**Analog micro servo for very small model airplanes**

**Who needs it and why**
- Builders of light indoor and park airplanes need a small position servo for rudder, elevator and ailerons. Standard micro servos are too heavy for these models.
- It follows the receiver's pulse and holds the angle against air load.

**Performance at 4.8 V**
- Stall torque 19.6 mN·m, which is 0.2 kg on a 10 mm horn, for up to 3 s at a time
- Speed 750°/s, lightly loaded
- ±45° for pulses of 1 to 2 ms at 50 Hz, centred at 1.5 ms
- At least ±80° of free travel, then an end stop that withstands a stall

**Size and mass**
- 2 g class: at most 2.3 g with its plug, lead wire not counted
- At most 25 mm long and 22 mm high, with no more than 12 mm below the mounting face

**Must fit**
- Airframe opening 16.5 × 8.3 mm, with a 3 × 1 mm relief at one end for the lead
- Two 1.6 mm screws, 19.4 mm apart
- Existing horns with a 3.9 mm, 28-spline bore and a 1 mm screw
- Receivers with the JR-pattern three-pin header: 0.64 mm square pins at 2.54 mm
- Lead of at least 90 mm

**Use**
- 0 to 55 °C, dry, with some dust and grass
- After a crash the drive must be reachable with hobby tools, and the case must close again
- One side needs at least 12 × 7 mm for rating text

**Volume and making**
- 200,000 a year, on our own assembly lines and tooling
- We have a toolroom, presses, machining, plastics, finishing and electronics assembly, with the usual suppliers of drives, wire, fasteners, springs, magnets and packaging.

---

**What 19.6 mN·m asks of a 2 g servo**

On a 10 mm horn the stall torque is a pushrod force of 19.6 / 10 = 2 N. The speed of 750°/s is 125 rpm at the output. A motor small enough for this mass gives a fraction of a millinewton-metre, so the design is mostly a gearbox.

The opening sets the width. With thin walls, about 7.1 mm remains inside for the wheels.

**Motor and ratio**

I choose a bought coreless motor, 4 mm across and 8 mm long, giving 0.17 mN·m at stall and 40,000 rpm free. It weighs 0.52 g. A 6 mm motor of the same length would weigh about 0.52 × (6/4)² = 1.2 g, which takes 0.65 g more from a 2.3 g budget.

Speed allows a ratio of at most 40,000 / 125 = 320. Torque asks for at least 19.6 / (0.17 × 0.65) = 177 with fresh grease, at an estimated 65% efficiency. I take 257.8:1. The motor then turns at 32,200 rpm at rated speed. The train gives 28 mN·m when fresh, and with a cold motor still reaches the rating at 45% efficiency.

The motor stands upright. Lying lengthways, it would need a crown gear; upright, every stage is a plain spur pair.

**Four stages on two axles**

Three stages would need about 6.4:1 each, or 8:51 teeth. In 7.1 mm that limits the module to about 0.13. The last mesh would then bear 5.9 N / (3.25 × 0.13 mm) = 14 MPa before the tooth-form factor, even if it took all the height that the fourth stage frees. Four stages allow module 0.25 there: 6.2 N / (2.45 × 0.25 mm) = 10 MPa.

The stages are 8:44, 11:45, 9:33 and 8:25. The faces grow with the load: 0.6, 0.6, 1.1 and 2.45 mm. Root stress at rated torque is estimated at 24 MPa in nylon and 26 MPa in acetal before notch effect. A fresh stall at 28 mN·m raises that to 34 and 37 MPa. Whether warm teeth hold this, notch included, is not shown and has to be worked out before release.

The gears alternate between two axles 4.2 mm apart. The first and third spin on a 0.8 mm steel pin. The second spins on the potentiometer's shaft, directly under the output gear. That shaft is both axle and feedback, so the potentiometer needs no gear or axle of its own.

The pin is held at both ends. The last mesh pushes it with 6.7 N, which bends it to about 130 MPa between deck and cover. Held only in the deck, it would bear about 555 MPa.

**Where the output's loads go**

The output runs in a plain bearing in the cover, 0.85 mm long with its raised collar. Pushrod and teeth together press it with about 7 N. Over 3.9 × 0.77 mm, leaving out the lead-in, that is 2.3 MPa, acceptable for greased acetal on nylon, as plain acetal bearings usually take about 7 MPa.

A push on the shaft goes through the output's hub and the second gear into a boss on the deck. The potentiometer shaft has 0.08 mm of float each way, while the output can move only 0.04 mm each way. The wiper therefore carries no thrust.

A lug on the output gear meets two blocks in the cover at ±90°. It stands on teeth that never mesh. A fresh servo at stall pushes with 28 / 2.8 = 10 N on 0.9 × 0.41 mm, or 27 MPa.

**A case in three layers**

A case split lengthways would need two parts, but all three axes lie on its middle plane, so the seam would cut every bore. I stack three parts instead: a cover with the ears, a middle body with the gear deck, and a bottom shell for the board. Both axle bores sit in the deck. Both open upward, so their mould pins can stand in the same mould half, where one piece of steel sets the 4.2 mm spacing.

Two 1 × 12 mm titanium screws at opposite corners pass through shell and body and bite 2 mm into the cover. Gluing would save them, but it rules out repair.

The case parts are moulded in PA6, which fills walls of 0.45 to 0.7 mm; draft is half a degree. The roof has one boss over the output gear and one over the pin. Past the third wheel it slopes down, as the only gear there is the motor pinion, which ends 1 mm above the deck.

**Gears in two plastics**

The three compound gears are moulded in PA6. Their pinions leave only 0.30 to 0.37 mm between tooth root and bore, which is thin for acetal, and they swell together with the nylon case. The output gear is thicker, and its journal runs against nylon, so it is acetal. Each compound gear has its gate in a 0.2 mm well, so the stub cannot rub on the part below.

This needs precision moulds: 0.02 mm on gears and axle spacing, 0.01 mm on cored bores. These limits have to go into the tool order, since general moulding tolerances would make some gears bind.

**Board, wires and lead**

The board, 0.4 mm thick, lies in the bottom shell on four ledges, and fingers from the middle body stop it from lifting. The motor's end comes within 0.25 mm of it, so a 0.1 mm PET film goes between them. Five inner wires of about 15 mm let the board be soldered beside the case. No wire crosses a moving joint.

The lead leaves through a notch in the lower seam, which squeezes its 0.6 mm wires by a fifth; a drop of glue takes the pull. The plug is bought crimped on the lead. Motor with pinion, potentiometer, pin and screws are also bought. Film and label are die cut.

**Assembly and repair**

1. Press the pin into the deck. Push motor and potentiometer in from below and glue them.
2. Stack the three gears, then press the output gear onto the shaft's flat, with its lug midway between the stops and the shaft's back end on an anvil, which spares the wiper. Grease, and fit the cover.
3. Solder the board, lay it in the shell, add the film and glue the lead.
4. Close the shell, drive both screws gently, test, and apply the label.

To reach the gears, the user slits the label at the upper seam and removes both screws.

**Check against the brief**

The model does not yet have three changes that are needed before release: a stall cut-off, more torque when hot and worn, and thinner walls in the middle body and bottom shell, which are 0.7 mm.

- **Torque:** 28 mN·m by calculation when fresh and cold. A wholly dry train is estimated at 18, just short. After 3 s of stall at 55 °C the copper has about a third more resistance, which leaves about 21 fresh and 15 at 45% efficiency: missed once worn. Either the train must keep about 60% or the motor must give more torque; which, has to be worked out. To be tested.
- **Three-second stall:** 4.8 V × 0.15 A = 0.72 W heats the 0.1 g rotor by about 19 K/s, or 57 K in 3 s. The 3 s are to be tested at 55 °C. Protection against a longer stall is missed: a surface jammed in a crash would go on heating the motor, which could burn fingers or start a fire. The board needs a self-resetting cut-off that allows a 3 s stall but not a lasting one. Its circuit has to be worked out, and how soon it lets the motor try again, since a servo that is cut off does not steer.
- **Speed:** 750°/s with about 5 mN·m still available, by calculation. To be tested.
- **±45° and centre:** these depend on the timing parts matched to the servo chip. To be tested.
- **Free travel:** met, ±90°. The stop's strength is to be tested.
- **Mass:** the pieces add up to about 2.0 g, plus 0.3 g for the plug, before the components on the board. That is already the whole 2.3 g, so the components take it over the limit: missed by calculation, to be weighed. A 0.6 mm board would add another 0.03 g and steel screws 0.07 g, which is why the board is 0.4 mm and the screws are titanium. Taking the walls of the middle body and bottom shell down to the cover's 0.45 mm would save about 0.08 g of nylon, and that would be all there is for the components, the cut-off's included. Whether they keep to that, and whether the walls can go so far, has to be worked out, since it costs stiffness and leaves less wall for the lap at the lower seam.
- **Size:** met, 22.6 mm long and 20.0 mm high, with 10.6 mm below the mounting face including screw heads.
- **Opening:** met at nominal size. The case is 16.3 × 8.2 mm at its widest, label included; the lead uses the relief. On the centre line, where the lead leaves, a relief 1 mm deep runs 0.35 mm into the 1.6 mm screw at that end, so the screw's hold is to be tested. Only 0.09 mm is left across the width, and mould tolerance and damp draw on it, so the fit is to be tested.
- **Screws, horn bore, plug and lead:** met, with 1.8 mm holes at 19.4 mm, 28 splines on 3.9 mm, a 0.8 mm pilot hole for the 1 mm horn screw, the standard plug and about 100 mm of lead. The pad over the pin stands 0.35 mm above the collar, so whether the arms of existing horns clear it is to be tested.
- **Temperature and dust:** the seams are lapped for most of their length, but there are no seals. To be tested.
- **Repair:** met for reaching the gears, with two cross-recess screws to remove, at the price of a slit label. The case closes on 2 mm of thread in nylon, whose hold after redriving is to be tested. Changing a compound gear means pulling the output gear off its press fit, which loads the potentiometer; that is to be tested.
- **Rating text:** met, 14.8 × 8.5 mm.
- **Volume:** moulding and die cutting suit 200,000 a year; tooling is not costed.

Two more points stay open. Play at the horn is estimated at 1.8°, the price of four small meshes. Within it, air load can move the surface, so the buyer must be asked whether that still counts as holding the angle. Damp nylon also grows: half a percent widens the 4.2 mm spacing by 0.02 mm, and the acetal output gear does not grow with it.

design.py (build123d, millimetres) builds the pieces and their assembly, and ends with product, the parts list, where each made piece names the folder of its shop programs. Its other words: bodies: what moves as one, the first standing still; joins: how the copies of a body hold; joints: a tree, each at 0 in the pose drawn; stops: copies that meet at the end of a range; couples: gears, screws, belts and cables; cables: drawn only; order: each copy with the way it comes from, and how far; show: about six seconds of the product at work; stands: false if it is held, hung or bolted down; mounted: what a wall, door or bench holds; part_of: the larger machine; carries: the load of its use; yearly: how many are made in a year; spec: the ratings, loads, sizes and flows of such a product; drives: what moves each axis; tools: tool points with their payload. Part 1 of 2:

FILE: design.py
"""Sub-micro analog servo, 2 g: three moulded case parts, four spur stages, coreless motor, potentiometer, board and lead."""
from collections import namedtuple
from math import acos, cos, degrees, hypot, pi, radians, sin, tan

from build123d import *


# ---------------------------------------------------------------- sizes
# Heights count from the gear deck, which is level with the underside of the ears. +y is the output end.
DRAFT = 0.5
LEAN = tan(radians(DRAFT))
CASE_W, CASE_L, CORNER_R = 8.0, 16.2, 0.7  # at the deck; the airframe's opening is 16.5 x 8.3
MIDDLE_H, BOTTOM_H = 6.5, 3.8
SEAM_Z, BASE_Z = -MIDDLE_H, -MIDDLE_H - BOTTOM_H
FIT, SLIP = 0.03, 0.06  # play across a locating bore; play a side at the lower lip and for glue
GUIDE_PLAY = 0.02  # across the bores that place an axle, and a side at the lip that places the cover
LEAD_IN, INSIDE_R = 0.08, 0.2  # chamfers and inside corners

# Gear train, 8:44, 11:45, 9:33 and 8:25, which is 257.8 : 1
# Teeth this fine need precision moulds: gears and the spacing of their axes are held to 0.02, cored bores to 0.01.
# The teeth are long: with all play and that 0.02 taken up, each mesh keeps a contact ratio of 1.1.
# At the rated torque their roots bear up to 24 MPa in nylon and 26 in acetal before notch effect, about half of yield.
MOTOR_SPACING, PIN_SPACING = 3.9, 4.2
PINION, WHEEL = 0, 1
Stage = namedtuple("Stage", "module teeth tip_d pinion_tooth centres")  # the pinion's tooth is so thick on its pitch circle
STAGES = [Stage(0.15, (8, 44), (1.66, 6.76), 0.32, MOTOR_SPACING),
          Stage(0.15, (11, 45), (2.1, 6.9), 0.29, PIN_SPACING),
          Stage(0.2, (9, 33), (2.32, 6.83), 0.34, PIN_SPACING),
          Stage(0.25, (8, 25), (2.68, 6.7), 0.46, PIN_SPACING)]
PRESSURE_ANGLE, BACKLASH = 20, 0.02
TIP_ROOM, ROOT_ROUND = 0.25, 0.45  # in modules
OUTPUT_Y = (CASE_L - CASE_W) / 2
PIN_Y = OUTPUT_Y - PIN_SPACING
MOTOR_Y = PIN_Y - MOTOR_SPACING
END_PLAY, BORE_PLAY, PRESS = 0.04, 0.03, 0.02  # each stack of gears has its end play twice
GEAR1_FACE, GEAR2_FACE, GEAR3_FACE, OUTPUT_FACE = 0.6, 0.6, 1.1, 2.45
GEAR1_Z, WHEEL_GAP, TIP_GAP = 0.12, 0.2, 0.1  # the gap between wheels takes their end play and their tilt
GEAR2_Z = GEAR1_Z + GEAR1_FACE + WHEEL_GAP
GEAR3_Z = GEAR2_Z + GEAR2_FACE + WHEEL_GAP + END_PLAY
OUTPUT_Z = GEAR3_Z + GEAR3_FACE + WHEEL_GAP
WELL_R, WELL_D, WELL_DEPTH = 1.6, 1.0, 0.2  # sinks the gate's stub below a wheel's underside
MOTOR_PINION_Z, MOTOR_PINION_H = 0.05, 0.95

# Gear cover
COVER_WALL, ROOF_T = 0.45, 0.55
ROOF_Z, KNEE_Y, SLOPE, KNEE_R, EDGE_R, COVE_R = 4.1, -3.8, 18, 2.0, 0.45, 0.2
BOSS_Z, BOSS_D, SMALL_BOSS_D = 6.5, 7.95, 4.5
COLLAR_D, COLLAR_H, COLLAR_R = 5.8, 0.4, 0.2
PAD_L, PAD_W, PAD_H, PAD_Y, PAD_R, PAD_DRAFT = 2.7, 1.8, 0.75, -0.45, 0.35, 5
GATE_Y, GATE_D, GATE_RING_D, GATE_DEPTH = -0.9, 0.5, 1.0, 0.12
OVER_EARS, EAR_W, EAR_SIDE_Y, EAR_T, EAR_EDGE_R = 22.6, 7.9, 9.6, 0.6, 0.1
EAR_HOLE_D, EAR_PITCH = 1.8, 19.4  # for the airframe's two 1.6 mm screws
CEILING_Z = BOSS_Z - COVER_WALL
BOSS_ROOM_D, SMALL_ROOM_D, WHEEL_ROOM_D = 7.0, 3.5, 7.12
SOCKET_Z, SOCKET_D = 5.6, 1.6  # boss round the pin's upper end

# Output gear
SHAFT_D, SHAFT_TOP_Z, SHAFT_END_R, JOURNAL_PLAY = 3.9, 9.35, 0.5, 0.04
SPLINES, SPLINE_DEPTH, SPLINE_GAP = 28, 0.12, 0.28
PILOT_D, PILOT_DEPTH = 0.8, 2.9  # for a 1 mm horn screw
SHOULDER_D, LUG_R, LUG_HALF = 4.5, 3.25, 15
TRAVEL, STOP_SPAN, STOP_GAP = 90, 25, 0.1  # degrees each way, degrees, mm
HUB_D, RIM_D, CORING_DEPTH, CORING_LEAN = 2.6, 4.4, 1.1, 0.05

# Middle body and bottom shell
WALL, DECK_T, FLOOR_T, INNER_R, RIB_T = 0.7, 0.6, 0.6, 0.3, 0.5
LIP_T, LIP_H, LIP_GAP = 0.35, 0.5, 4.8
DECK_GATE_Y, DECK_GATE_D = -7.0, 0.9
SEAM_CHAMFER, BASE_R = 0.08, 0.15
SLEEVE_H, POT_SEAT_H, MOTOR_WEB, PINION_HOLE_D = 3.6, 2.0, 0.4, 1.9
CRUSH_R, CRUSH, CRUSH_H, CRUSH_LEAD = 0.25, 0.01, 2.8, 0.8  # four ribs centre the motor and bite so far into it
PIN_BOSS_D, THRUST_D, POT_BOSS_D = 1.8, 1.6, 1.8
FINGER_X, FINGER_W, FINGER_YS = 2.7, 0.9, (MOTOR_Y, 1.5)  # keep the board on its ledges
LEDGE_W, LEDGE_L, BOARD_PLAY, BOARD_LEAD = 0.8, 1.2, 0.12, 0.2

# Case screws, at two opposite corners
HEAD_D, HEAD_H, SEAT_DEPTH, SEAT_R = 1.8, 0.6, 0.3, 1.0
SCREW_INSET = 0.88
SCREWS = [(end * (CASE_W / 2 - SCREW_INSET), end * (CASE_L / 2 - SCREW_INSET)) for end in (1, -1)]
SCREW_D, SCREW_L, SCREW_PITCH = 1.0, 12.0, 0.25
RECESS_L, RECESS_W, RECESS_DEPTH = 1.1, 0.25, 0.4
SCREW_HOLE_D, SCREW_PILOT_D, SCREW_PILOT_DEPTHS = 1.1, 0.8, (3.6, 2.5)
POST_R, LOWER_POST_R = 0.9, 1.0
DECK_HEIGHT = -BASE_Z - SEAT_DEPTH + HEAD_H  # over the floor

# Gear pin, motor and potentiometer
PIN_D, PIN_L, PIN_Z = 0.8, 8.0, -1.6
MOTOR_D, MOTOR_L, MOTOR_CAP_H, CAN_T = 4.0, 8.0, 1.2, 0.2
MOTOR_SHAFT_D = 0.6
MAGNET_D, COIL_D, COIL_T, AIR_GAP = 2.6, 3.4, 0.3, 0.1
TAB_X, TAB_W, TAB_T = 2.3, 0.6, 0.4  # the tabs clear the fingers however the motor is turned
POT_D, POT_H, POT_FLAT, POT_WALL = 6.0, 2.4, 2.7, 0.5
POT_SHAFT_D, POT_COLLAR_D, POT_KEY, POT_KEY_L = 0.8, 1.4, 0.25, 1.3  # a key is a flat, so far from the axis
POT_GRIP_L = 2.2  # in the output gear; the shaft stays round where it enters, for there it bends most
POT_FLOAT, POT_TIP_ROOM = 0.08, 0.2  # the shaft's end play each way, and the room over its tip, keep thrust off the wiper
POT_LUG_PITCH, POT_LUG_Y, POT_LUG_W, POT_LUG_T, POT_LUG_L = 1.4, -1.8, 0.7, 0.3, 1.0

# Board
BOARD_W, BOARD_L, BOARD_T, BOARD_R = 6.5, 12.0, 0.4, 0.5
BOARD_Y, BOARD_Z = 1.25, -9.05  # 0.65 over the floor, for the solder joints
BOARD_NOTCH = (2.0, 6.1)  # clears the screw post
LEAD_PADS = {"brown": (-1.1, 5.9), "red": (0.0, 5.9), "orange": (1.1, 5.9)}
POT_PADS = [(-2.35, -2.55), (-2.35, -1.6), (-2.35, -0.65)]  # top, wiper and foot of the track
MOTOR_PADS = [(-TAB_X, 5.0), (TAB_X, 5.0)]
LEAD_HOLE_D, WIRE_HOLE_D = 0.5, 0.4
FILM_W, FILM_L, FILM_Y, FILM_T = 3.6, 2.7, -3.35, 0.1

WIRE_D, CORE_D = 0.6, 0.2  # 32 AWG, 0.032 mm2
INNER_WIRE_D = 0.3  # 36 AWG
NOTCH_W, NOTCH_H, NOTCH_EASE = 3 * WIRE_D + 2 * SLIP, 0.8 * WIRE_D, 0.3  # squeezes the lead by a fifth
LABEL_L, LABEL_H, LABEL_T, LABEL_R = 14.8, 8.5, 0.1, 0.1

# Plug: JR / Graupner servo standard, three sockets at 2.54 for 0.64 square pins. x runs from its nose to the wires.
PLUG_L, PLUG_W, PLUG_T, PLUG_PITCH = 14.0, 7.8, 2.7, 2.54
NOSE_L, NOSE_W, KEY_CHAMFER = 8.9, 7.6, 0.5
WINDOW_X, WINDOW_Z, SIDE_NOTCH_Z, SIDE_NOTCH_RAMP, SIDE_WALL_Z = 3.3, 0.3, 0.45, 0.5, 1.0
TONGUE_X, TONGUE_ROOT_X, TONGUE_W, TONGUE_DROP, TONGUE_SINK, SLOT_Y = 5.5, 7.6, 1.3, 0.2, 0.05, 3.45
ENTRY_W, ENTRY_H = 2.1, 2.1
FRONT_WALL, MOUTH, MOUTH_CHAMFER = 0.7, 0.8, 0.25
CAVITY_FLOOR, CAVITY_W, CAVITY_TOP, BAND_ROOM_TOP = -0.8, 1.5, 0.5, 0.9
RAMP_L, RAMP_LAND = 1.0, 0.2  # under the tongue, which drops 0.35 behind the contact's band
PLUG_PLACE = Location((-31.0, -1.6, 2.0), (-11, -4, 2))

# Socket contact: the arms close to a throat of 0.38, and each presses 1.1 N on the pin
STRIP_T, CONTACT_W, CONTACT_R = 0.2, 1.4, 0.15
BAND_X, BAND_L, BAND_H, BAND_FLAP, FAR_WALL_H = 4.1, 1.25, 1.65, 0.95, 1.4
ARM_Z, ARM_H, ARM_ANGLE, FLARE_ANGLE = 0.35, 0.9, 7.5, 30
ARM_ROOT, ARM_RUN, FLARE_RUN = 0.45, 2.35, 0.35
# start, length, and inside width and height of the closed crimps; the first presses the strands to 0.027 mm2, the second grips the insulation
BARRELS = [(8.0, 1.6, 0.25, 0.12), (10.2, 1.2, 0.6, 0.5)]
CRIMP_SEAM, CONTACT_END_X = 0.08, 11.8
BEND_OUT = CONTACT_R + STRIP_T
SPINE_W = CONTACT_W - 2 * BEND_OUT
NEAR_WALL, FAR_WALL = BAND_H - 2 * BEND_OUT, FAR_WALL_H - BEND_OUT

TO_OUTPUT, TO_MOTOR = 90, 270
UP = (Align.CENTER, Align.CENTER, Align.MIN)
DOWN = (Align.CENTER, Align.CENTER, Align.MAX)


# ---------------------------------------------------------------- outlines that several pieces share
def level(z):
    return Plane.XY.offset(z)


def polar(r, angle):
    return r * cos(radians(angle)), r * sin(radians(angle))


def case_outline(inset=0.0):
    with BuildSketch() as outline:
        RectangleRounded(CASE_W - 2 * inset, CASE_L - 2 * inset, max(CORNER_R - inset, INNER_R))
    return outline.sketch


def screw_corners(r):
    """The two screw corners, each rounded about its screw."""
    with BuildSketch() as corners:
        with Locations(*[(x + r * x / abs(x), y + r * y / abs(y)) for x, y in SCREWS]):
            RectangleRounded(4 * r, 4 * r, r)
    return corners.sketch


def drafted(outline, root, end, angle=DRAFT):
    """An outline extruded from one height to another, narrowing toward its end."""
    way, prisms = Plane((0, 0, root), z_dir=(0, 0, end - root)), []
    for area in outline.faces():
        with BuildPart() as prism:
            with BuildSketch(level(root)):
                add(area)
            extrude(amount=end - root)
            draft(prism.faces().filter_by(lambda face: abs(face.normal_at().Z) < 0.5), way, angle)
        prisms.append(prism.solid())
    return Part(prisms)


def sector(r0, r1, start, end):
    with BuildSketch() as area:
        with BuildLine():
            CenterArc((0, 0), r0, start, end - start)
            CenterArc((0, 0), r1, start, end - start)
            for angle in (start, end):
                Line(polar(r0, angle), polar(r1, angle))
        make_face()
    return area.sketch


def involute(angle):
    return tan(angle) - angle


def teeth_outline(stage, gear, facing):
    """Involute teeth with full round roots. Toward its mate, in the direction that it is facing, a pinion has a tooth and a wheel a gap."""
    alpha, teeth = radians(PRESSURE_ANGLE), stage.teeth[gear]
    base_r = stage.module * teeth / 2 * cos(alpha)
    tip_r = stage.tip_d[gear] / 2
    root_r = stage.centres - stage.tip_d[1 - gear] / 2 - TIP_ROOM * stage.module
    foot_r = max(base_r, root_r + ROOT_ROUND * stage.module)
    step = 360 / teeth
    # half of a tooth on the base circle; the wheel's fills the pinion's gap but for the backlash
    half = stage.pinion_tooth / stage.module / stage.teeth[PINION] + involute(alpha)
    if gear == WHEEL:
        working = acos(stage.module * sum(stage.teeth) / 2 * cos(alpha) / stage.centres)
        half = (pi - BACKLASH / stage.module - stage.teeth[PINION] * half + sum(stage.teeth) * involute(working)) / teeth

    arcs = 1 if gear == WHEEL else 2
    first, last = (base_r * tan(acos(base_r / r)) for r in (foot_r, tip_r))
    radii = [hypot(base_r, first + (last - first) * (k / 2 / arcs) ** 0.7) for k in range(2 * arcs + 1)]
    flank = [(r, degrees(half - involute(acos(base_r / r)))) for r in radii]
    with BuildSketch() as outline:
        with BuildLine():
            for k in range(teeth):
                at = facing + step * (k + 0.5 if gear == WHEEL else k)
                rising, falling = ([polar(r, at + side * a) for r, a in flank] for side in (-1, 1))
                for start in range(0, 2 * arcs, 2):
                    ThreePointArc(*rising[start:start + 3])
                    ThreePointArc(*falling[start:start + 3])
                Line(rising[-1], falling[-1])
                ThreePointArc(falling[0], polar(root_r, at + step / 2), polar(foot_r, at + step - flank[0][1]))
        make_face()
    return outline.sketch


def flatted(d, flat):
    """A circle with one flat toward +y."""
    with BuildSketch() as outline:
        Circle(d / 2)
        with Locations((0, flat)):
            Rectangle(d, d, align=(Align.CENTER, Align.MIN), mode=Mode.SUBTRACT)
    return outline.sketch


def core_pin(d, depth, lean=LEAN):
    """A moulded hole along +z: d at its middle, drafted, with a lead-in at its mouth."""
    r, slim = d / 2, depth * lean / 2
    with BuildPart() as pin:
        with BuildSketch(Plane.XZ):
            Polygon((0, 0), (r + slim + LEAD_IN, 0), (r + slim, LEAD_IN), (r - slim, depth), (0, depth), align=None)
        revolve(axis=Axis.Z)
    return pin.part


def slope_plane(drop=0.0):
    return Plane((0, KNEE_Y, ROOF_Z), x_dir=(1, 0, 0), z_dir=(0, -sin(radians(SLOPE)), cos(radians(SLOPE)))).offset(-drop)


# ---------------------------------------------------------------- case
def coved_foot(outline, z):
    """A plate up to z, blended into the outline that stands on it; the blend runs out just inside the wall."""
    with BuildPart() as foot:
        with BuildSketch(level(z)):
            add(outline)
            offset(amount=2 * COVE_R)
        extrude(amount=-COVE_R)
        with BuildSketch(level(z)):
            add(outline)
            offset(amount=-FIT / 2)
        extrude(amount=2 * COVE_R)
        fillet(foot.faces().filter_by(Plane.XY).sort_by(Axis.Z)[1].inner_wires()[0].edges(), COVE_R)
    return foot.part


def sloped_block(inset, drop, edge_r):
    """The cover's box with its falling roof, so much smaller at the sides and at the top."""
    with BuildPart() as block:
        add(drafted(case_outline(inset), 0, ROOF_Z - drop))
        split(bisect_by=slope_plane(drop), keep=Keep.BOTTOM)
        fillet(block.edges().filter_by(Axis.X).group_by(Axis.Z)[-1].sort_by(Axis.Y)[0], KNEE_R - drop)
        roof = block.faces().filter_by(lambda face: face.normal_at().Z > 0.5)
        fillet([edge for edge in block.edges() if sum(edge in face.edges() for face in roof) == 1], edge_r)
    return block.part


def cover_ears():
    with BuildSketch() as outline:
        with BuildLine():
            for end in (1, -1):
                ThreePointArc((EAR_W / 2, end * EAR_SIDE_Y), (0, end * OVER_EARS / 2), (-EAR_W / 2, end * EAR_SIDE_Y))
                Line((end * EAR_W / 2, -EAR_SIDE_Y), (end * EAR_W / 2, EAR_SIDE_Y))
        make_face()
    with BuildPart() as ears:
        add(drafted(outline.sketch, 0, EAR_T))
        fillet(ears.edges().group_by(Axis.Z)[-1].filter_by(GeomType.CIRCLE), EAR_EDGE_R)
        add(coved_foot(case_outline(), EAR_T))
        add(drafted(outline.sketch, 0, ROOF_Z), mode=Mode.INTERSECT)
        with GridLocations(0, EAR_PITCH, 1, 2):
            Cylinder(EAR_HOLE_D / 2, EAR_T, align=UP, mode=Mode.SUBTRACT)
    return ears.part


def cover_skin():
    with BuildPart() as skin:
        add(sloped_block(0, 0, EDGE_R))
        # the two bosses, coved into the flat of the roof
        with Locations((0, OUTPUT_Y)):
            Cone(BOSS_D / 2, BOSS_D / 2 - BOSS_Z * LEAN, BOSS_Z, align=UP)
        with Locations((0, PIN_Y, ROOF_Z)):
            Cone(SMALL_BOSS_D / 2, SMALL_BOSS_D / 2 - (BOSS_Z - ROOF_Z) * LEAN, BOSS_Z - ROOF_Z, align=UP)
        fillet(skin.edges().group_by(Axis.Z)[-1], EDGE_R)
        flat = drafted(case_outline(EDGE_R + 2 * FIT), 0, BOSS_Z)
        for y, r in ((OUTPUT_Y, BOSS_D / 2 - ROOF_Z * LEAN), (PIN_Y, SMALL_BOSS_D / 2)):
            with BuildSketch(mode=Mode.PRIVATE) as boss:
                with Locations((0, y)):
                    Circle(r)
            add(coved_foot(boss.sketch, ROOF_Z) & flat)
        # collar round the shaft
        with Locations((0, OUTPUT_Y, BOSS_Z)):
            Cylinder(COLLAR_D / 2, COLLAR_H, align=UP)
        fillet(skin.edges().group_by(Axis.Z)[-1], COLLAR_R)
        # pad over the gear pin, with the ring round the gate
        with BuildSketch(mode=Mode.PRIVATE) as pad:
            with Locations((0, PAD_Y)):
                SlotOverall(PAD_L, PAD_W, rotation=90)
        with BuildPart():
            add(drafted(pad.sketch, BOSS_Z, BOSS_Z + PAD_H, PAD_DRAFT))
            fillet(edges().group_by(Axis.Z)[-1], PAD_R)
        with BuildSketch(level(BOSS_Z + PAD_H)):
            with Locations((0, GATE_Y)):
                Circle(GATE_RING_D / 2)
                Circle(GATE_D / 2, mode=Mode.SUBTRACT)
        extrude(amount=-GATE_DEPTH, mode=Mode.SUBTRACT)
        add(cover_ears())
    return skin.part


def cover_room():
    """The gear room"""
    with BuildPart() as room:
        add(sloped_block(COVER_WALL, ROOF_T, INSIDE_R))
        add(drafted(screw_corners(POST_R), ROOF_Z - ROOF_T, 0), mode=Mode.SUBTRACT)
        for y, d in ((OUTPUT_Y, BOSS_ROOM_D), (PIN_Y, SMALL_ROOM_D)):
            with Locations((0, y)):
                Cone(d / 2, d / 2 - CEILING_Z * LEAN, CEILING_Z, align=UP)
        fillet(room.edges().group_by(Axis.Z)[-1], INSIDE_R)
        # walls and screw post give way to gear 2, the largest wheel
        with Locations((0, OUTPUT_Y)):
            Cone(WHEEL_ROOM_D / 2, WHEEL_ROOM_D / 2 - GEAR3_Z * LEAN, GEAR3_Z, align=UP)
        # socket of the gear pin and the two travel stops hang from the ceiling
        with BuildSketch(level(SOCKET_Z)):
            with Locations((0, PIN_Y)):
                Circle(SOCKET_D / 2)
            first = 90 + TRAVEL + LUG_HALF
            with Locations((0, OUTPUT_Y)):
                for start in (first, 180 - first - STOP_SPAN):
                    add(sector(SHOULDER_D / 2 + STOP_GAP, BOSS_ROOM_D / 2, start, start + STOP_SPAN))
        extrude(amount=CEILING_Z - SOCKET_Z, mode=Mode.SUBTRACT)
        with Locations((0, PIN_Y, SOCKET_Z)):
            add(core_pin(PIN_D + GUIDE_PLAY, PIN_Z + PIN_L + 2 * SLIP - SOCKET_Z))
        for place, depth in zip(SCREWS, SCREW_PILOT_DEPTHS):
            with Locations(place):
                add(core_pin(SCREW_PILOT_D, depth))
        # plain bearing of the output shaft, greased
        with Locations((0, OUTPUT_Y, CEILING_Z)):
            add(core_pin(SHAFT_D + JOURNAL_PLAY, COVER_WALL + COLLAR_H))
    return room.part


def make_gear_cover():
    with BuildPart() as cover:
        add(cover_skin())
        add(cover_room(), mode=Mode.SUBTRACT)
    return cover.part


def crush_rib():
    """Hangs from z = 0 and tapers into the wall, as a lead-in."""
    with BuildPart() as rib:
        with BuildSketch(Plane.XZ):
            Polygon((0, 0), (0, -CRUSH_H - CRUSH_LEAD), (CRUSH_R / 2, -CRUSH_H - CRUSH_LEAD), (CRUSH_R, -CRUSH_H), (CRUSH_R, 0), align=None)
        revolve(axis=Axis.Z)
    return rib.part


def middle_room():
    """All that is hollow under the deck"""
    grown = MIDDLE_H * LEAN
    with BuildPart() as room:
        add(drafted(case_outline(WALL - grown), SEAM_Z, -DECK_T))
        fillet(room.edges().group_by(Axis.Z)[-1], INSIDE_R)
        # rebate for the bottom shell's lip
        add(drafted(case_outline(WALL - grown - LIP_T), SEAM_Z, SEAM_Z + LIP_H + 2 * SLIP))
        add(drafted(screw_corners(LOWER_POST_R), -DECK_T, SEAM_Z), mode=Mode.SUBTRACT)
        # motor sleeve, tied to three walls and to the pin's boss
        with BuildSketch(mode=Mode.PRIVATE) as sleeve:
            with Locations((0, MOTOR_Y)):
                Circle(MOTOR_D / 2 + SLIP + RIB_T)
                Rectangle(RIB_T, CASE_L / 2 + MOTOR_Y, align=(Align.CENTER, Align.MAX))
                Rectangle(CASE_W, RIB_T)
        add(drafted(sleeve.sketch, -DECK_T, -DECK_T - SLEEVE_H), mode=Mode.SUBTRACT)
        with BuildSketch(level(-DECK_T)):
            with Locations((0, PIN_Y)):
                Circle(PIN_BOSS_D / 2)
                Rectangle(PIN_BOSS_D, PIN_BOSS_D, align=(Align.CENTER, Align.MAX))
        extrude(amount=PIN_Z, mode=Mode.SUBTRACT)
        # seat of the potentiometer, keyed by its flat; its shaft centres it
        with BuildSketch(level(-DECK_T)):
            with Locations((0, FINGER_YS[1] + FINGER_W / 4)):
                Rectangle(CASE_W, CASE_L / 2, align=(Align.CENTER, Align.MIN))
        extrude(amount=-POT_SEAT_H, mode=Mode.SUBTRACT)
        with Locations((0, OUTPUT_Y)):
            play = SLIP + POT_SEAT_H * LEAN
            add(drafted(flatted(POT_D + 2 * play, POT_FLAT + play), -DECK_T - POT_SEAT_H, -DECK_T))
        with Locations((0, MOTOR_Y, -DECK_T - SLEEVE_H)):
            add(core_pin(MOTOR_D + 2 * SLIP + SLEEVE_H * LEAN, SLEEVE_H + DECK_T - MOTOR_WEB))
        with Locations((0, MOTOR_Y, -MOTOR_WEB)):
            with PolarLocations(MOTOR_D / 2 - CRUSH + CRUSH_R, 4):
                add(crush_rib(), mode=Mode.SUBTRACT)
    return room.part


def make_middle_body():
    with BuildPart() as body:
        add(drafted(case_outline(-MIDDLE_H * LEAN), SEAM_Z, 0))
        chamfer(body.edges().group_by(Axis.Z)[0], SEAM_CHAMFER)
        add(middle_room(), mode=Mode.SUBTRACT)
        # ribs run down the side walls and end in fingers just over the board's edges
        for inner, outer, end in ((FINGER_X, CASE_W / 2 - WALL + FIT, BOARD_Z + BOARD_T + BOARD_PLAY), (FINGER_X, CASE_W / 2 - WALL / 2, SEAM_Z + LIP_H + 2 * SLIP)):
            with BuildSketch(mode=Mode.PRIVATE) as ribs:
                with Locations(*[(side * (inner + outer) / 2, y) for side in (1, -1) for y in FINGER_YS]):
                    Rectangle(outer - inner, FINGER_W)
            add(drafted(ribs.sketch, -DECK_T, end))
        # lip that locates the cover, open beside gear 1, with a pad for the gate
        with BuildSketch():
            add(case_outline(COVER_WALL + GUIDE_PLAY))
            add(case_outline(COVER_WALL + GUIDE_PLAY + LIP_T), mode=Mode.SUBTRACT)
            add(screw_corners(POST_R + 2 * SLIP), mode=Mode.SUBTRACT)
            with Locations((0, PIN_Y)):
                Rectangle(CASE_W, LIP_GAP, mode=Mode.SUBTRACT)
            with Locations((0, DECK_GATE_Y)):
                Circle(DECK_GATE_D / 2)
        extrude(amount=LIP_H)
        chamfer(body.edges().group_by(Axis.Z)[-1], LEAD_IN)
        # gear pin: thrust boss and blind hole
        with Locations((0, PIN_Y)):
            Cylinder(THRUST_D / 2, GEAR1_Z, align=UP)
        with Locations(Location((0, PIN_Y, GEAR1_Z), (180, 0, 0))):
            add(core_pin(PIN_D - PRESS, GEAR1_Z - PIN_Z, lean=0), mode=Mode.SUBTRACT)
        # boss that guides the potentiometer's shaft and takes the output's thrust through gear 2, ribbed to the lip
        with BuildSketch():
            with Locations((0, OUTPUT_Y)):
                Circle(POT_BOSS_D / 2)
            with Locations((0, PIN_Y)):
                Circle(STAGES[0].tip_d[WHEEL] / 2 + TIP_GAP, mode=Mode.SUBTRACT)
        extrude(amount=GEAR2_Z)
        with BuildSketch():
            with Locations((0, OUTPUT_Y)):
                with PolarLocations(0, 3, angular_range=270):
                    Rectangle(CASE_W / 2 - COVER_WALL - LIP_T / 2, RIB_T, align=(Align.MIN, Align.CENTER))
        extrude(amount=LIP_H)
        with Locations((0, OUTPUT_Y, -DECK_T)):
            add(core_pin(POT_SHAFT_D + GUIDE_PLAY, DECK_T + GEAR2_Z, lean=0), mode=Mode.SUBTRACT)
        with Locations((0, MOTOR_Y)):
            Cylinder(PINION_HOLE_D / 2, DECK_T, align=DOWN, mode=Mode.SUBTRACT)
        with Locations(*[(x, y, SEAM_Z) for x, y in SCREWS]):
            add(core_pin(SCREW_HOLE_D + MIDDLE_H * LEAN, MIDDLE_H), mode=Mode.SUBTRACT)
    return body.part


def bottom_room():
    """The room for the board"""
    with BuildPart() as room:
        add(drafted(case_outline(WALL - MIDDLE_H * LEAN), SEAM_Z + LIP_H, BASE_Z + FLOOR_T))
        fillet(room.edges().group_by(Axis.Z)[0], INSIDE_R)
        add(drafted(screw_corners(LOWER_POST_R), BASE_Z + FLOOR_T, SEAM_Z), mode=Mode.SUBTRACT)
    return room.part


def lead_notch():
    """The middle body's rim pinches the lead in it, and a drop of glue takes the pull"""
    with BuildPart() as notch:
        with BuildSketch(Plane.YZ):
            with Locations((CASE_L / 2, SEAM_Z - NOTCH_H)):
                Polygon((-1.5 * WALL, -NOTCH_EASE), (-WALL / 3, 0), (WALL, 0), (WALL, NOTCH_H + LIP_H), (-1.5 * WALL, NOTCH_H + LIP_H), align=None)
        extrude(amount=NOTCH_W / 2, both=True)
    return notch.part


def make_bottom_shell():
    grown = MIDDLE_H * LEAN
    with BuildPart() as shell:
        add(drafted(case_outline(-grown), SEAM_Z, BASE_Z))
        fillet(shell.edges().group_by(Axis.Z)[0], BASE_R)
        chamfer(shell.edges().group_by(Axis.Z)[-1], SEAM_CHAMFER)
        # lip with a lead-in on both sides, open at the screw corners
        add(drafted(case_outline(WALL - grown - LIP_T + SLIP), SEAM_Z, SEAM_Z + LIP_H))
        add(drafted(case_outline(WALL - grown), SEAM_Z + LIP_H, SEAM_Z), mode=Mode.SUBTRACT)
        chamfer(shell.edges().group_by(Axis.Z)[-1], LEAD_IN)
        add(drafted(screw_corners(LOWER_POST_R + SLIP), SEAM_Z + LIP_H, SEAM_Z), mode=Mode.SUBTRACT)
        add(bottom_room(), mode=Mode.SUBTRACT)
        # ledges under the board, and a rib whose ramp guides its end
        with BuildSketch(level(BASE_Z + FLOOR_T)):
            with Locations(*[(side * (FINGER_X + LEDGE_W / 2), y) for side in (1, -1) for y in FINGER_YS]):
                Rectangle(LEDGE_W, LEDGE_L)
        extrude(amount=BOARD_Z - BASE_Z - FLOOR_T)
        with BuildSketch(Plane.YZ):
            with Locations((BOARD_Y - BOARD_L / 2 - BOARD_PLAY, BASE_Z + FLOOR_T)):
                top = BOARD_Z + BOARD_T - BASE_Z - FLOOR_T
                Polygon((0, 0), (0, top - BOARD_LEAD), (-BOARD_LEAD, top), (-RIB_T, top), (-RIB_T, 0), align=None)
        extrude(amount=BOARD_W / 4, both=True)
        # screw seats and holes
        with BuildSketch(level(BASE_Z)):
            add(screw_corners(SEAT_R))
        extrude(amount=SEAT_DEPTH, mode=Mode.SUBTRACT)
        with Locations(*[Location((x, y, SEAM_Z), (180, 0, 0)) for x, y in SCREWS]):
            add(core_pin(SCREW_HOLE_D + BOTTOM_H * LEAN, BOTTOM_H), mode=Mode.SUBTRACT)
        add(lead_notch(), mode=Mode.SUBTRACT)
    return shell.part


def make_label():
    with BuildPart() as label:
        with BuildSketch():
            RectangleRounded(LABEL_L, LABEL_H, LABEL_R, align=(Align.CENTER, Align.MIN))
        extrude(amount=LABEL_T)
    return label.part


def make_case_screw():
    with BuildPart() as screw:
        Cylinder(HEAD_D / 2, HEAD_H, align=UP)
        fillet(screw.edges().sort_by(Axis.Z)[-1], HEAD_H / 2)
        Cylinder(SCREW_D / 2, SCREW_L, align=DOWN)
        chamfer(screw.edges().sort_by(Axis.Z)[0], SCREW_PITCH / 2)
        with BuildSketch(level(HEAD_H)):
            Rectangle(RECESS_L, RECESS_W)
            Rectangle(RECESS_W, RECESS_L)
        extrude(amount=-RECESS_DEPTH, mode=Mode.SUBTRACT)
    return screw.part


# ---------------------------------------------------------------- gear train
def compound_gear(wheel, face, pinion, height, bore):
    """A wheel with its pinion on top. Below, the bore has a lead-in and the gate a well."""
    with BuildPart() as gear:
        extrude(wheel, face)
        with BuildSketch(level(face)):
            add(pinion)
        extrude(amount=height - face)
        Cylinder(bore / 2, height, align=UP, mode=Mode.SUBTRACT)
        Cone(bore / 2 + LEAD_IN / 2, bore / 2, LEAD_IN, align=UP, mode=Mode.SUBTRACT)
        with Locations((WELL_R, 0)):
            Cone(WELL_D / 2, WELL_D / 2 - WELL_DEPTH, WELL_DEPTH, align=UP, mode=Mode.SUBTRACT)
    return gear.part


def keyed_bore(d, key, depth, round_l):
    """A press fit along +z: a lead-in, a round length, and a ramp up to the flat."""
    r, flat = (d - PRESS) / 2, key - PRESS / 2
    with BuildPart() as bore:
        Cylinder(r, depth, align=UP)
        Cone(r + LEAD_IN / 2, r, LEAD_IN / 2, align=UP)
        with BuildSketch(Plane.YZ):
            Polygon((r + FIT, round_l - FIT), (r + FIT, depth), (flat, depth), (flat, round_l + r - flat), align=None)
        extrude(amount=r, both=True, mode=Mode.SUBTRACT)
    return bore.part


def make_motor_pinion():
    """Brass; the motor's maker cuts it and presses it on."""
    with BuildPart() as pinion:
        extrude(teeth_outline(STAGES[0], PINION, TO_OUTPUT), MOTOR_PINION_H)
        Cylinder((MOTOR_SHAFT_D - PRESS / 2) / 2, MOTOR_PINION_H, align=UP, mode=Mode.SUBTRACT)
    return pinion.part


def make_first_gear():
    return compound_gear(teeth_outline(STAGES[0], WHEEL, TO_MOTOR), GEAR1_FACE,
                         teeth_outline(STAGES[1], PINION, TO_OUTPUT), GEAR3_Z - GEAR1_Z - END_PLAY, PIN_D + BORE_PLAY)


def make_second_gear():
    return compound_gear(teeth_outline(STAGES[1], WHEEL, TO_MOTOR), GEAR2_FACE,
                         teeth_outline(STAGES[2], PINION, TO_MOTOR), OUTPUT_Z - GEAR2_Z - END_PLAY, POT_SHAFT_D + BORE_PLAY)


def make_third_gear():
    return compound_gear(teeth_outline(STAGES[2], WHEEL, TO_OUTPUT), GEAR3_FACE,
                         teeth_outline(STAGES[3], PINION, TO_OUTPUT), SOCKET_Z - GEAR3_Z - END_PLAY, PIN_D + BORE_PLAY)


def make_output_gear():
    shoulder, journal, top = CEILING_Z - END_PLAY - OUTPUT_Z, BOSS_Z + COLLAR_H - OUTPUT_Z, SHAFT_TOP_Z - OUTPUT_Z
    with BuildPart() as gear:
        extrude(teeth_outline(STAGES[3], WHEEL, TO_MOTOR), OUTPUT_FACE)
        # thrust shoulder, and a stop lug that stands on teeth which never mesh
        with BuildSketch():
            Circle(SHOULDER_D / 2)
            add(sector(SHAFT_D / 2, LUG_R, 90 - LUG_HALF, 90 + LUG_HALF))
        extrude(amount=shoulder)
        with Locations((0, 0, shoulder)):
            Cylinder(SHAFT_D / 2, top - shoulder, align=UP)
        fillet(gear.edges().sort_by(Axis.Z)[-1], SHAFT_END_R)
        # spline for the 3.9 mm micro servo horn
        with BuildSketch(level(journal)):
            with PolarLocations(SHAFT_D / 2, SPLINES):
                Polygon((-SPLINE_DEPTH, 0), (SPLINE_DEPTH, -SPLINE_GAP), (SPLINE_DEPTH, SPLINE_GAP), align=None)
        extrude(amount=top - journal, mode=Mode.SUBTRACT)
        with Locations(Location((0, 0, top), (180, 0, 0))):
            add(core_pin(PILOT_D, PILOT_DEPTH), mode=Mode.SUBTRACT)
        # keyed pocket, deeper than the potentiometer's shaft, and coring round the hub that bears on gear 2
        add(keyed_bore(POT_SHAFT_D, POT_KEY, POT_GRIP_L + POT_TIP_ROOM, POT_GRIP_L - POT_KEY_L + POT_TIP_ROOM), mode=Mode.SUBTRACT)
        with BuildSketch(Plane.XZ) as coring:
            Polygon((HUB_D / 2, 0), (RIM_D / 2, 0), (RIM_D / 2 - CORING_LEAN, CORING_DEPTH), (HUB_D / 2 + CORING_LEAN, CORING_DEPTH), align=None)
            fillet(coring.vertices().group_by(Axis.Y)[-1], INNER_R)
        revolve(axis=Axis.Z, mode=Mode.SUBTRACT)
    return gear.part


def make_gear_pin():
    with BuildPart() as pin:
        Cylinder(PIN_D / 2, PIN_L, align=UP)
        chamfer(pin.edges().filter_by(GeomType.CIRCLE), LEAD_IN)
    return pin.part


# ---------------------------------------------------------------- motor, potentiometer and board
def make_motor_stator():
    """Can with its core magnet, brush cap and two solder tabs; the front face is at z = 0."""
    with BuildPart() as stator:
        Cylinder(MOTOR_D / 2, MOTOR_L, align=DOWN)
        chamfer(stator.edges().filter_by(GeomType.CIRCLE), 2 * LEAD_IN)
        with Locations((0, 0, -3 * CAN_T)):
            Cylinder(MOTOR_D / 2 - CAN_T, MOTOR_L - MOTOR_CAP_H - 3 * CAN_T, align=DOWN, mode=Mode.SUBTRACT)
        Cylinder(MAGNET_D / 2, MOTOR_L - MOTOR_CAP_H - COIL_T - 2 * AIR_GAP, align=DOWN)
        Cylinder((MOTOR_SHAFT_D + GUIDE_PLAY) / 2, MOTOR_L - MOTOR_CAP_H, align=DOWN, mode=Mode.SUBTRACT)
        with Locations((0, 0, -MOTOR_L + TAB_T / 2)):
            Box(2 * TAB_X + TAB_W, TAB_W, TAB_T, align=UP)
    return stator.part


def make_motor_rotor():
    """Shaft with its ironless cup winding."""
    back = MOTOR_CAP_H + AIR_GAP - MOTOR_L
    with BuildPart() as rotor:
        with Locations((0, 0, back)):
            Cylinder(COIL_D / 2, -back - 3 * CAN_T - AIR_GAP, align=UP)
        with Locations((0, 0, back + COIL_T)):
            Cylinder(COIL_D / 2 - COIL_T, MOTOR_L, align=UP, mode=Mode.SUBTRACT)
        with Locations((0, 0, back)):
            Cylinder(MOTOR_SHAFT_D / 2, MOTOR_WEB + MOTOR_PINION_Z + MOTOR_PINION_H - back, align=UP)
        chamfer(rotor.edges().sort_by(Axis.Z)[-1], LEAD_IN)
    return rotor.part


def make_potentiometer_body():
    """Track housing with three solder lugs; the face that bears on the deck is at z = 0."""
    with BuildPart() as body:
        extrude(flatted(POT_D, POT_FLAT), -POT_H)
        chamfer(body.edges().group_by(Axis.Z)[-1], 2 * LEAD_IN)
        with Locations((0, 0, -POT_WALL)):
            Cylinder(POT_FLAT - POT_WALL, POT_H - 3 * POT_WALL, align=DOWN, mode=Mode.SUBTRACT)
        Cylinder((POT_COLLAR_D + FIT) / 2, POT_H, align=DOWN, mode=Mode.SUBTRACT)
        with Locations((0, POT_LUG_Y, -POT_H)):
            with GridLocations(POT_LUG_PITCH, 0, 3, 1):
                Box(POT_LUG_W, POT_LUG_T, POT_LUG_L, align=DOWN)
    return body.part


def make_potentiometer_shaft():
    """Brass shaft with the wiper disc and a flat for the output gear; it is gear 2's axle."""
    with BuildPart() as shaft:
        with Locations((0, 0, -POT_H)):
            Cylinder(POT_COLLAR_D / 2, POT_H - 2 * POT_FLOAT, align=UP)
            Cylinder(POT_SHAFT_D / 2, POT_H + DECK_T + OUTPUT_Z + POT_GRIP_L, align=UP)
        with Locations((0, 0, -POT_WALL - POT_FLOAT)):
            Cylinder(POT_FLAT - POT_WALL - 2 * AIR_GAP, POT_H - 3 * POT_WALL - 2 * POT_FLOAT, align=DOWN)
        chamfer(shaft.edges().sort_by(Axis.Z)[-1], LEAD_IN)
        with Locations((0, POT_KEY, DECK_T + OUTPUT_Z + POT_GRIP_L - POT_KEY_L)):
            Box(POT_SHAFT_D, POT_SHAFT_D, POT_KEY_L, align=(Align.CENTER, Align.MIN, Align.MIN), mode=Mode.SUBTRACT)
    return shaft.part


def board_outline():
    with BuildSketch() as outline:
        with Locations((0, BOARD_Y)):
            Rectangle(BOARD_W, BOARD_L)
        with Locations(BOARD_NOTCH):
            Rectangle(BOARD_W, BOARD_W, align=Align.MIN, mode=Mode.SUBTRACT)
        fillet(outline.vertices(), BOARD_R)
    return outline.sketch


def make_control_board():
    with BuildPart() as board:
        extrude(board_outline(), BOARD_T)
        for places, d in ((LEAD_PADS.values(), LEAD_HOLE_D), (POT_PADS + MOTOR_PADS, WIRE_HOLE_D)):
            with Locations(*places):
                Hole(d / 2)
    return board.part


def make_insulating_film():
    with BuildPart() as film:
        with BuildSketch():
            RectangleRounded(FILM_W, FILM_L, BOARD_R)
        extrude(amount=FILM_T)
    return film.part


# ---------------------------------------------------------------- plug, which comes crimped on its lead
SOCKET_YS = (-PLUG_PITCH, 0, PLUG_PITCH)


def plug_cavity():
    """One contact's cavity, flared at the wire's end. Its ceiling ramps down under the tongue, which springs up as the contact passes."""
    foot = TONGUE_X + RAMP_LAND
    narrow = [(x, CAVITY_W, CAVITY_FLOOR, top) for x, top in ((FRONT_WALL, CAVITY_TOP), (foot, CAVITY_TOP), (foot + RAMP_L, BAND_ROOM_TOP), (CONTACT_END_X, BAND_ROOM_TOP))]
    with BuildPart() as cavity:
        for x, width, floor, top in [*narrow, (PLUG_L, ENTRY_W, -ENTRY_H / 2, ENTRY_H / 2)]:
            with BuildSketch(Plane.YZ.offset(x)):
                with Locations((0, floor)):
                    Rectangle(width, top - floor, align=(Align.CENTER, Align.MIN))
        loft(ruled=True)
    return cavity.part


def plug_mouth():
    with BuildPart() as mouth:
        with BuildSketch(Plane.YZ):
            Rectangle(MOUTH + 2 * MOUTH_CHAMFER, MOUTH + 2 * MOUTH_CHAMFER)
        extrude(amount=MOUTH_CHAMFER, taper=45)
        Box(FRONT_WALL, MOUTH, MOUTH, align=(Align.MIN, Align.CENTER, Align.CENTER))
    return mouth.part


def plug_window():
    """The window over the contacts, the notches in the side walls, and the slots that free the three tongues."""
    top = PLUG_T / 2
    with BuildPart() as window:
        with BuildSketch(level(WINDOW_Z)):
            with Locations((WINDOW_X, 0)):
                Rectangle(TONGUE_ROOT_X - WINDOW_X, 2 * SLOT_Y, align=(Align.MIN, Align.CENTER))
            with Locations(*[(TONGUE_X, y) for y in SOCKET_YS]):
                Rectangle(TONGUE_ROOT_X - TONGUE_X, TONGUE_W, align=(Align.MIN, Align.CENTER), mode=Mode.SUBTRACT)
        extrude(amount=top - WINDOW_Z)
        with BuildSketch(Plane.XZ):
            Polygon((TONGUE_X, top - TONGUE_DROP), (TONGUE_X + RAMP_L, top - TONGUE_SINK), (TONGUE_ROOT_X, top - TONGUE_SINK), (TONGUE_ROOT_X, top), (TONGUE_X, top), align=None)
        extrude(amount=SLOT_Y, both=True)
        with BuildSketch(Plane.XZ.offset(SLOT_Y), Plane.XZ.offset(-NOSE_W / 2)):
            Polygon((WINDOW_X, SIDE_NOTCH_Z), (TONGUE_X - SIDE_NOTCH_RAMP, SIDE_NOTCH_Z), (TONGUE_X, SIDE_WALL_Z),
                    (TONGUE_ROOT_X, SIDE_WALL_Z), (TONGUE_ROOT_X, top), (WINDOW_X, top), align=None)
        extrude(amount=NOSE_W / 2 - SLOT_Y)
    return window.part


def make_plug_housing():
    with BuildPart() as plug:
        Box(NOSE_L, NOSE_W, PLUG_T, align=(Align.MIN, Align.CENTER, Align.CENTER))
        chamfer(plug.edges().filter_by(Axis.X).group_by(Axis.Z)[0], KEY_CHAMFER)
        with Locations((NOSE_L, 0)):
            Box(PLUG_L - NOSE_L, PLUG_W, PLUG_T, align=(Align.MIN, Align.CENTER, Align.CENTER))
        with Locations(*[(0, y) for y in SOCKET_YS]):
            add(plug_cavity(), mode=Mode.SUBTRACT)
            add(plug_mouth(), mode=Mode.SUBTRACT)
        add(plug_window(), mode=Mode.SUBTRACT)
    return plug.part


def bent_strip(start, heading, runs):
    """Section of the strip along its middle line: each run is a length, or (angle,) for a bend to the left."""
    r, at = CONTACT_R + STRIP_T / 2, Vector(start)
    with BuildSketch() as section:
        for run in runs:
            if isinstance(run, tuple):
                side = 1 if run[0] > 0 else -1
                centre, first = at + polar(r, heading + 90 * side), heading - 90 * side
                with Locations(centre):
                    add(sector(CONTACT_R, BEND_OUT, *sorted((first, first + run[0]))))
                at, heading = centre + polar(r, first + run[0]), heading + run[0]
            else:
                with Locations(Location(at, heading)):
                    Rectangle(run, STRIP_T, align=(Align.MIN, Align.CENTER))
                at += polar(run, heading)
    return section.sketch


def make_socket_contact():
    """Two spring arms that grip the pin, a band that the tongue latches, and two crimps; the underside is at z = 0."""
    with BuildPart() as contact:
        with Locations((BAND_X, 0)):
            Box(CONTACT_END_X - BAND_X, SPINE_W, STRIP_T, align=(Align.MIN, Align.CENTER, Align.MIN))
        near, far = (-SPINE_W / 2, STRIP_T / 2), (SPINE_W / 2, STRIP_T / 2)
        with BuildSketch(Plane.YZ.offset(BAND_X)):
            add(bent_strip(near, 180, [(-90,), NEAR_WALL, (-90,), BAND_FLAP]))
            add(bent_strip(far, 0, [(90,), FAR_WALL]))
        extrude(amount=BAND_L)
        for x, length, width, height in BARRELS:
            with BuildSketch(Plane.YZ.offset(x)):
                with Locations((0, STRIP_T + height / 2)):
                    SlotOverall(width + 2 * STRIP_T, height + 2 * STRIP_T)
                    SlotOverall(width, height, mode=Mode.SUBTRACT)
                with Locations((0, height + 2 * STRIP_T)):
                    Circle(CRIMP_SEAM, mode=Mode.SUBTRACT)
            extrude(amount=length)
        with BuildSketch(level(ARM_Z)):
            for side in (1, -1):
                add(bent_strip((BAND_X, side * (CONTACT_W - STRIP_T) / 2), 180, [ARM_ROOT, (side * ARM_ANGLE,), ARM_RUN, (-side * FLARE_ANGLE,), FLARE_RUN]))
        extrude(amount=ARM_H)
    return contact.part


# ---------------------------------------------------------------- assembly
def deck(x=0.0, y=0.0, z=0.0):
    """A point given from the gear deck, in the product's frame."""
    return [x, y, z + DECK_HEIGHT]

if __name__ == "__main__":
    screw, contact = make_case_screw(), make_socket_contact()
    label_place = Location(Plane(deck(CASE_W / 2 - (SEAM_Z + SEAM_CHAMFER) * LEAN, 0, SEAM_Z + SEAM_CHAMFER), x_dir=(0, 1, 0), z_dir=(1, 0, LEAN)))
    assembly = Compound(children=[
        Location(deck()) * make_middle_body(),  # Middle body-1
        Location(deck()) * make_gear_cover(),  # Gear cover-1
        Location(deck()) * make_bottom_shell(),  # Bottom shell-1
        *[Location(deck(x, y, BASE_Z + SEAT_DEPTH), (180, 0, 0)) * screw for x, y in SCREWS],  # Case screw
        label_place * make_label(),  # Label-1
        Location(deck(0, MOTOR_Y, -MOTOR_WEB)) * make_motor_stator(),  # Motor stator-1
        Location(deck(0, MOTOR_Y, -MOTOR_WEB)) * make_motor_rotor(),  # Motor rotor-1
        Location(deck(0, MOTOR_Y, MOTOR_PINION_Z)) * make_motor_pinion(),  # Motor pinion-1
        Location(deck(0, PIN_Y, PIN_Z)) * make_gear_pin(),  # Gear pin-1
        Location(deck(0, PIN_Y, GEAR1_Z)) * make_first_gear(),  # First gear-1
        Location(deck(0, OUTPUT_Y, GEAR2_Z)) * make_second_gear(),  # Second gear-1
        Location(deck(0, PIN_Y, GEAR3_Z)) * make_third_gear(),  # Third gear-1
        Location(deck(0, OUTPUT_Y, OUTPUT_Z)) * make_output_gear(),  # Output gear-1
        Location(deck(0, OUTPUT_Y, -DECK_T)) * make_potentiometer_body(),  # Potentiometer body-1
        Location(deck(0, OUTPUT_Y, -DECK_T)) * make_potentiometer_shaft(),  # Potentiometer shaft-1
        Location(deck(0, 0, BOARD_Z)) * make_control_board(),  # Control board-1
        Location(deck(0, FILM_Y, BOARD_Z + BOARD_T)) * make_insulating_film(),  # Insulating film-1
        PLUG_PLACE * make_plug_housing(),  # Plug housing-1
        *[PLUG_PLACE * Location((0, y, CAVITY_FLOOR)) * contact for y in SOCKET_YS],  # Socket contact
    ])

# ---------------------------------------------------------------- wiring
# The lead is about 100 mm long from case to plug, and lies in two turns. Way of its middle wire from the notch to the plug:
# x, y, z and how far the ribbon stands on edge (degrees).
LEAD_WAY = [
    (-1.6, 12.2, 3.3, 15), (-5.5, 13.9, 2.2, 50), (-10.0, 14.7, 1.3, 95),
    (-14.5, 15.1, 1.1, 125), (-16.6, 12.8, 1.0, 110), (-16.9, 7.2, 0.9, 95), (-16.6, 1.5, 1.0, 95), (-15.9, -1.0, 0.9, 90),
    (-13.7, -2.2, 1.0, 90), (-10.9, -0.6, 0.9, 90),
    (-7.4, 2.2, 1.0, 90), (-6.9, 6.0, 1.0, 90), (-8.9, 9.8, 1.3, 100),
    (-13.2, 11.3, 1.5, 130), (-15.6, 9.5, 1.5, 105), (-15.8, 4.4, 1.4, 90), (-15.1, 0.7, 1.3, 90), (-13.1, -0.3, 1.3, 90), (-11.0, 0.5, 1.7, 90),
    (-9.0, 3.0, 3.0, 90), (-6.8, 3.3, 3.6, 90), (-5.2, 1.9, 3.6, 90), (-5.4, -0.3, 3.5, 90), (-7.4, -1.5, 3.7, 90),
    (-10.6, -1.0, 3.8, 105),
]
LEAD_SIDE = {"orange": 1, "red": 0, "brown": -1}  # signal, +4.8 V, ground
LEAD_STRAIGHT, LEAD_FAN = 1.0, 0.3
# The inner wires are about 15 mm long, so that the board is soldered and laid in the bottom shell beside the case
SLACK_R, SLACK_Z, SLACK_Y, GATHER_Y, WIRE_STEP = 0.95, -4.95, 5.9, 1.0, 0.35
COLOURS = {"orange": "#f0a020 plastic", "red": "#d02018 plastic", "brown": "#5a2a22 plastic", "white": "white plastic", "black": "black plastic", "bare": "copper"}


def cable(d, colour, points):
    return {"d": d, "finish": COLOURS[colour], "through": [["case", [round(v, 2) for v in at], [round(v, 2) for v in way]] for at, way in points]}


def in_plug(x, y=0.0, z=0.0):
    return (PLUG_PLACE * Location((x, y, z))).position


def lead_wire(colour):
    """From its hole in the board, through the notch, along the ribbon and into its crimp."""
    side = LEAD_SIDE[colour]
    (x, y), z = LEAD_PADS[colour], BOARD_Z + BOARD_T
    rise = SEAM_Z - NOTCH_H / 2 - z  # also the radius of the first bend
    dy, dz = polar(rise, 135)
    points = [(deck(x, y, z), (0, 0, 1)), (deck((x + side * WIRE_D) / 2, y + rise + dy, z + dz), (-side * LEAD_FAN, 1, 1))]
    points += [(deck(side * WIRE_D, end, z + rise), (0, 1, 0)) for end in (y + rise, CASE_L / 2 + LEAD_STRAIGHT)]
    way = [Vector(points[-1][0]), *(Vector(place[:3]) for place in LEAD_WAY), in_plug(PLUG_L)]
    for before, at, after, (*_, tilt) in zip(way, way[1:], way[2:], LEAD_WAY):
        along = ((at - before).normalized() + (after - at).normalized()).normalized()
        right = along.cross(Vector(0, 0, 1)).normalized()
        across = right * cos(radians(tilt)) + right.cross(along) * sin(radians(tilt))
        points.append((at + across * side * WIRE_D, along))
    y, (crimp_x, crimp_l, _, crimp_h) = -side * PLUG_PITCH, BARRELS[-1]
    inward, crimp_z = in_plug(0) - in_plug(1), CAVITY_FLOOR + STRIP_T + crimp_h / 2
    points.append((in_plug(PLUG_L, y + side * LEAD_FAN), in_plug(0, -side * LEAD_FAN) - in_plug(1)))
    points += [(in_plug(x, y, crimp_z), inward) for x in (crimp_x + crimp_l, crimp_x)]
    return cable(WIRE_D, colour, points)


def bared_end(y):
    """The strands, from the end of the insulation into the front crimp."""
    (x, length, _, height), (back_x, *_, back_height) = BARRELS
    places = ((back_x, back_height), (x + length, height), (x + CORE_D, height))
    return cable(CORE_D, "bare", [(in_plug(at, y, CAVITY_FLOOR + STRIP_T + h / 2), in_plug(0) - in_plug(1)) for at, h in places])


def inner_wire(colour, way):
    return cable(INNER_WIRE_D, colour, [(deck(*at), heading) for at, heading in way])


def motor_wire(colour, pad):
    """Up from its tab, along the side wall under the sleeve, and down to the board's far end."""
    (x, y), r = pad, SLACK_R
    return inner_wire(colour, [((x, MOTOR_Y, -MOTOR_WEB - MOTOR_L + 1.5 * TAB_T), (0, 0, 1)), ((x, MOTOR_Y, SLACK_Z - r), (0, 0, 1)),
                               ((x, MOTOR_Y + r, SLACK_Z), (0, 1, 0)), ((x, y - r, SLACK_Z), (0, 1, 0)),
                               ((x, y, SLACK_Z - r), (0, 0, -1)), ((x, y, BOARD_Z + BOARD_T), (0, 0, -1))])


def pot_wire(colour, k):
    """From its lug in a loop toward the output end, and back over the board, where the three lie one above the other."""
    x, y, z = (k - 1) * POT_LUG_PITCH, OUTPUT_Y + POT_LUG_Y, -DECK_T - POT_H - POT_LUG_L
    (pad_x, pad_y), r, board = POT_PADS[k], SLACK_R, BOARD_Z + BOARD_T
    low = SLACK_Z - 2 * r - k * WIRE_STEP
    return inner_wire(colour, [((x, y, z), (0, 0, -1)), ((x, y + r, SLACK_Z), (0, 1, 0)), ((x, SLACK_Y, SLACK_Z), (0, 1, 0)),
                               ((x, SLACK_Y + r, SLACK_Z - r), (0, 0, -1)), ((x, SLACK_Y, SLACK_Z - 2 * r), (0, -1, 0)),
                               ((pad_x, GATHER_Y, low), (0, -1, 0)), ((pad_x, pad_y + low - board, low), (0, -1, 0)), ((pad_x, pad_y, board), (0, 0, -1))])


# ---------------------------------------------------------------- product
Z = [0, 0, 1]
RATIOS = [stage.teeth[WHEEL] / stage.teeth[PINION] for stage in STAGES]
STALL_NM, SPEED, VOLTS = 0.0196, 750, 4.8  # 0.2 kg cm, and 0.08 s for 60 degrees
MOTOR_STALL_NMM = 0.17  # through 257.8 : 1 this gives 28 N mm freshly greased (65 %), and the rated torque down to 45 %
MOTOR = "coreless DC motor 4 x 8 mm with 8-tooth brass pinion, 4.8 V 0.15 A, 40000 rpm, 0.17 mN m at stall"
POT = "servo potentiometer 6 mm, 0.8 mm D shaft, 5 kohm linear, 220 degrees"
LEAD = "JR servo plug, 3 sockets at 2.54, gold on nickel, ready crimped on a 32 AWG lead"
CASE = {"material": "PA6", "finish": "#262626 plastic"}  # nylon fills walls this thin; the sizes hold at room humidity
GEAR = {"material": "acetal (POM)", "finish": "white plastic"}
# Nylon gears swell with their nylon case and so keep their mesh; they run greased. Their pinions' walls are under half of what acetal asks.
NYLON_GEAR = {"material": "PA6", "finish": "white plastic"}

product = {
    "name": "Sub-micro analog servo, 2 g",
    "yearly": 200000,
    "pieces": {
        "Gear cover": {"folder": "gear_cover", **CASE},
        "Middle body": {"folder": "middle_body", **CASE},
        "Bottom shell": {"folder": "bottom_shell", **CASE},
        "First gear": {"folder": "first_gear", **NYLON_GEAR},
        "Second gear": {"folder": "second_gear", **NYLON_GEAR},
        "Third gear": {"folder": "third_gear", **NYLON_GEAR},
        "Output gear": {"folder": "output_gear", **GEAR},
        "Control board": {"folder": "control_board", "material": "FR4", "finish": "green plastic"},
        "Insulating film": {"folder": "insulating_film", "material": "PET", "finish": "clear"},
        "Label": {"folder": "label", "material": "PET", "finish": "#e4d198 plastic"},
        "Plug housing": {"bought": LEAD, "material": "PA6", "finish": "#303030 plastic"},
        "Socket contact": {"bought": LEAD, "material": "phosphor bronze", "finish": "gold"},
        "Gear pin": {"bought": "ISO2338 0.8x8"},
        # titanium saves 0.07 g on the two screws; it is left bare, which looks much like nickel
        "Case screw": {"bought": "pan head tapping screw for plastics 1 x 12, cross recess, titanium", "material": "titanium", "finish": "nickel", "grams": 0.05,
                       "threads": [{"male": True, "d": SCREW_D, "pitch": -SCREW_PITCH, "from": [0, 0, 0], "to": [0, 0, -SCREW_L]}]},
        "Motor stator": {"bought": MOTOR, "material": "steel", "finish": "nickel", "grams": 0.42},
        "Motor rotor": {"bought": MOTOR, "material": "copper", "finish": "copper", "grams": 0.1},
        "Motor pinion": {"bought": MOTOR, "material": "brass", "finish": "brass"},
        "Potentiometer body": {"bought": POT, "material": "bakelite", "finish": "black plastic", "grams": 0.1},
        "Potentiometer shaft": {"bought": POT, "material": "brass", "finish": "brass", "grams": 0.1},
    },
    "bodies": {
        "case": ["Middle body-1"],
        "output": ["Output gear-1", "Potentiometer shaft-1"],
        "third gear": ["Third gear-1"],
        "second gear": ["Second gear-1"],
        "first gear": ["First gear-1"],
        "rotor": ["Motor rotor-1", "Motor pinion-1"],
    },
    "joins": [
        ["Motor stator-1", "Middle body-1", "glue"],  # between the ribs, which hold it while the glue sets
        ["Potentiometer body-1", "Middle body-1", "glue"],
        ["Gear pin-1", "Middle body-1", "press"],
        ["Motor pinion-1", "Motor rotor-1", "press"],
        ["Output gear-1", "Potentiometer shaft-1", "press"],  # only takes out the play: the flat turns it, and it lies between gear 2 and the cover
        ["Insulating film-1", "Control board-1", "glue"],
        ["Label-1", "Middle body-1", "glue"],  # it bridges the upper seam, and is slit or renewed when the gears are changed
        ["Label-1", "Gear cover-1", "glue"],
    ],
    "joints": [
        {"name": "output", "type": "hinge", "on": "case", "moves": "output", "at": deck(0, OUTPUT_Y, BOSS_Z), "axis": Z, "range": [-TRAVEL, TRAVEL]},
        {"name": "third gear", "type": "hinge", "on": "case", "moves": "third gear", "at": deck(0, PIN_Y, GEAR3_Z), "axis": Z},
        {"name": "second gear", "type": "hinge", "on": "case", "moves": "second gear", "at": deck(0, OUTPUT_Y, GEAR2_Z), "axis": Z},
        {"name": "first gear", "type": "hinge", "on": "case", "moves": "first gear", "at": deck(0, PIN_Y, GEAR1_Z), "axis": Z},
        {"name": "rotor", "type": "hinge", "on": "case", "moves": "rotor", "at": deck(0, MOTOR_Y, -MOTOR_WEB), "axis": Z},
    ],
    "stops": [{"joint": "output", "at": end, "between": ["Output gear-1", "Gear cover-1"]} for end in (-TRAVEL, TRAVEL)],
    "couples": [
        {"follows": "third gear", "drive": "output", "ratio": -RATIOS[3], "between": ["Third gear-1", "Output gear-1"]},
        {"follows": "second gear", "drive": "third gear", "ratio": -RATIOS[2], "between": ["Second gear-1", "Third gear-1"]},
        {"follows": "first gear", "drive": "second gear", "ratio": -RATIOS[1], "between": ["First gear-1", "Second gear-1"]},
        {"follows": "rotor", "drive": "first gear", "ratio": -RATIOS[0], "between": ["Motor pinion-1", "First gear-1"]},
    ],
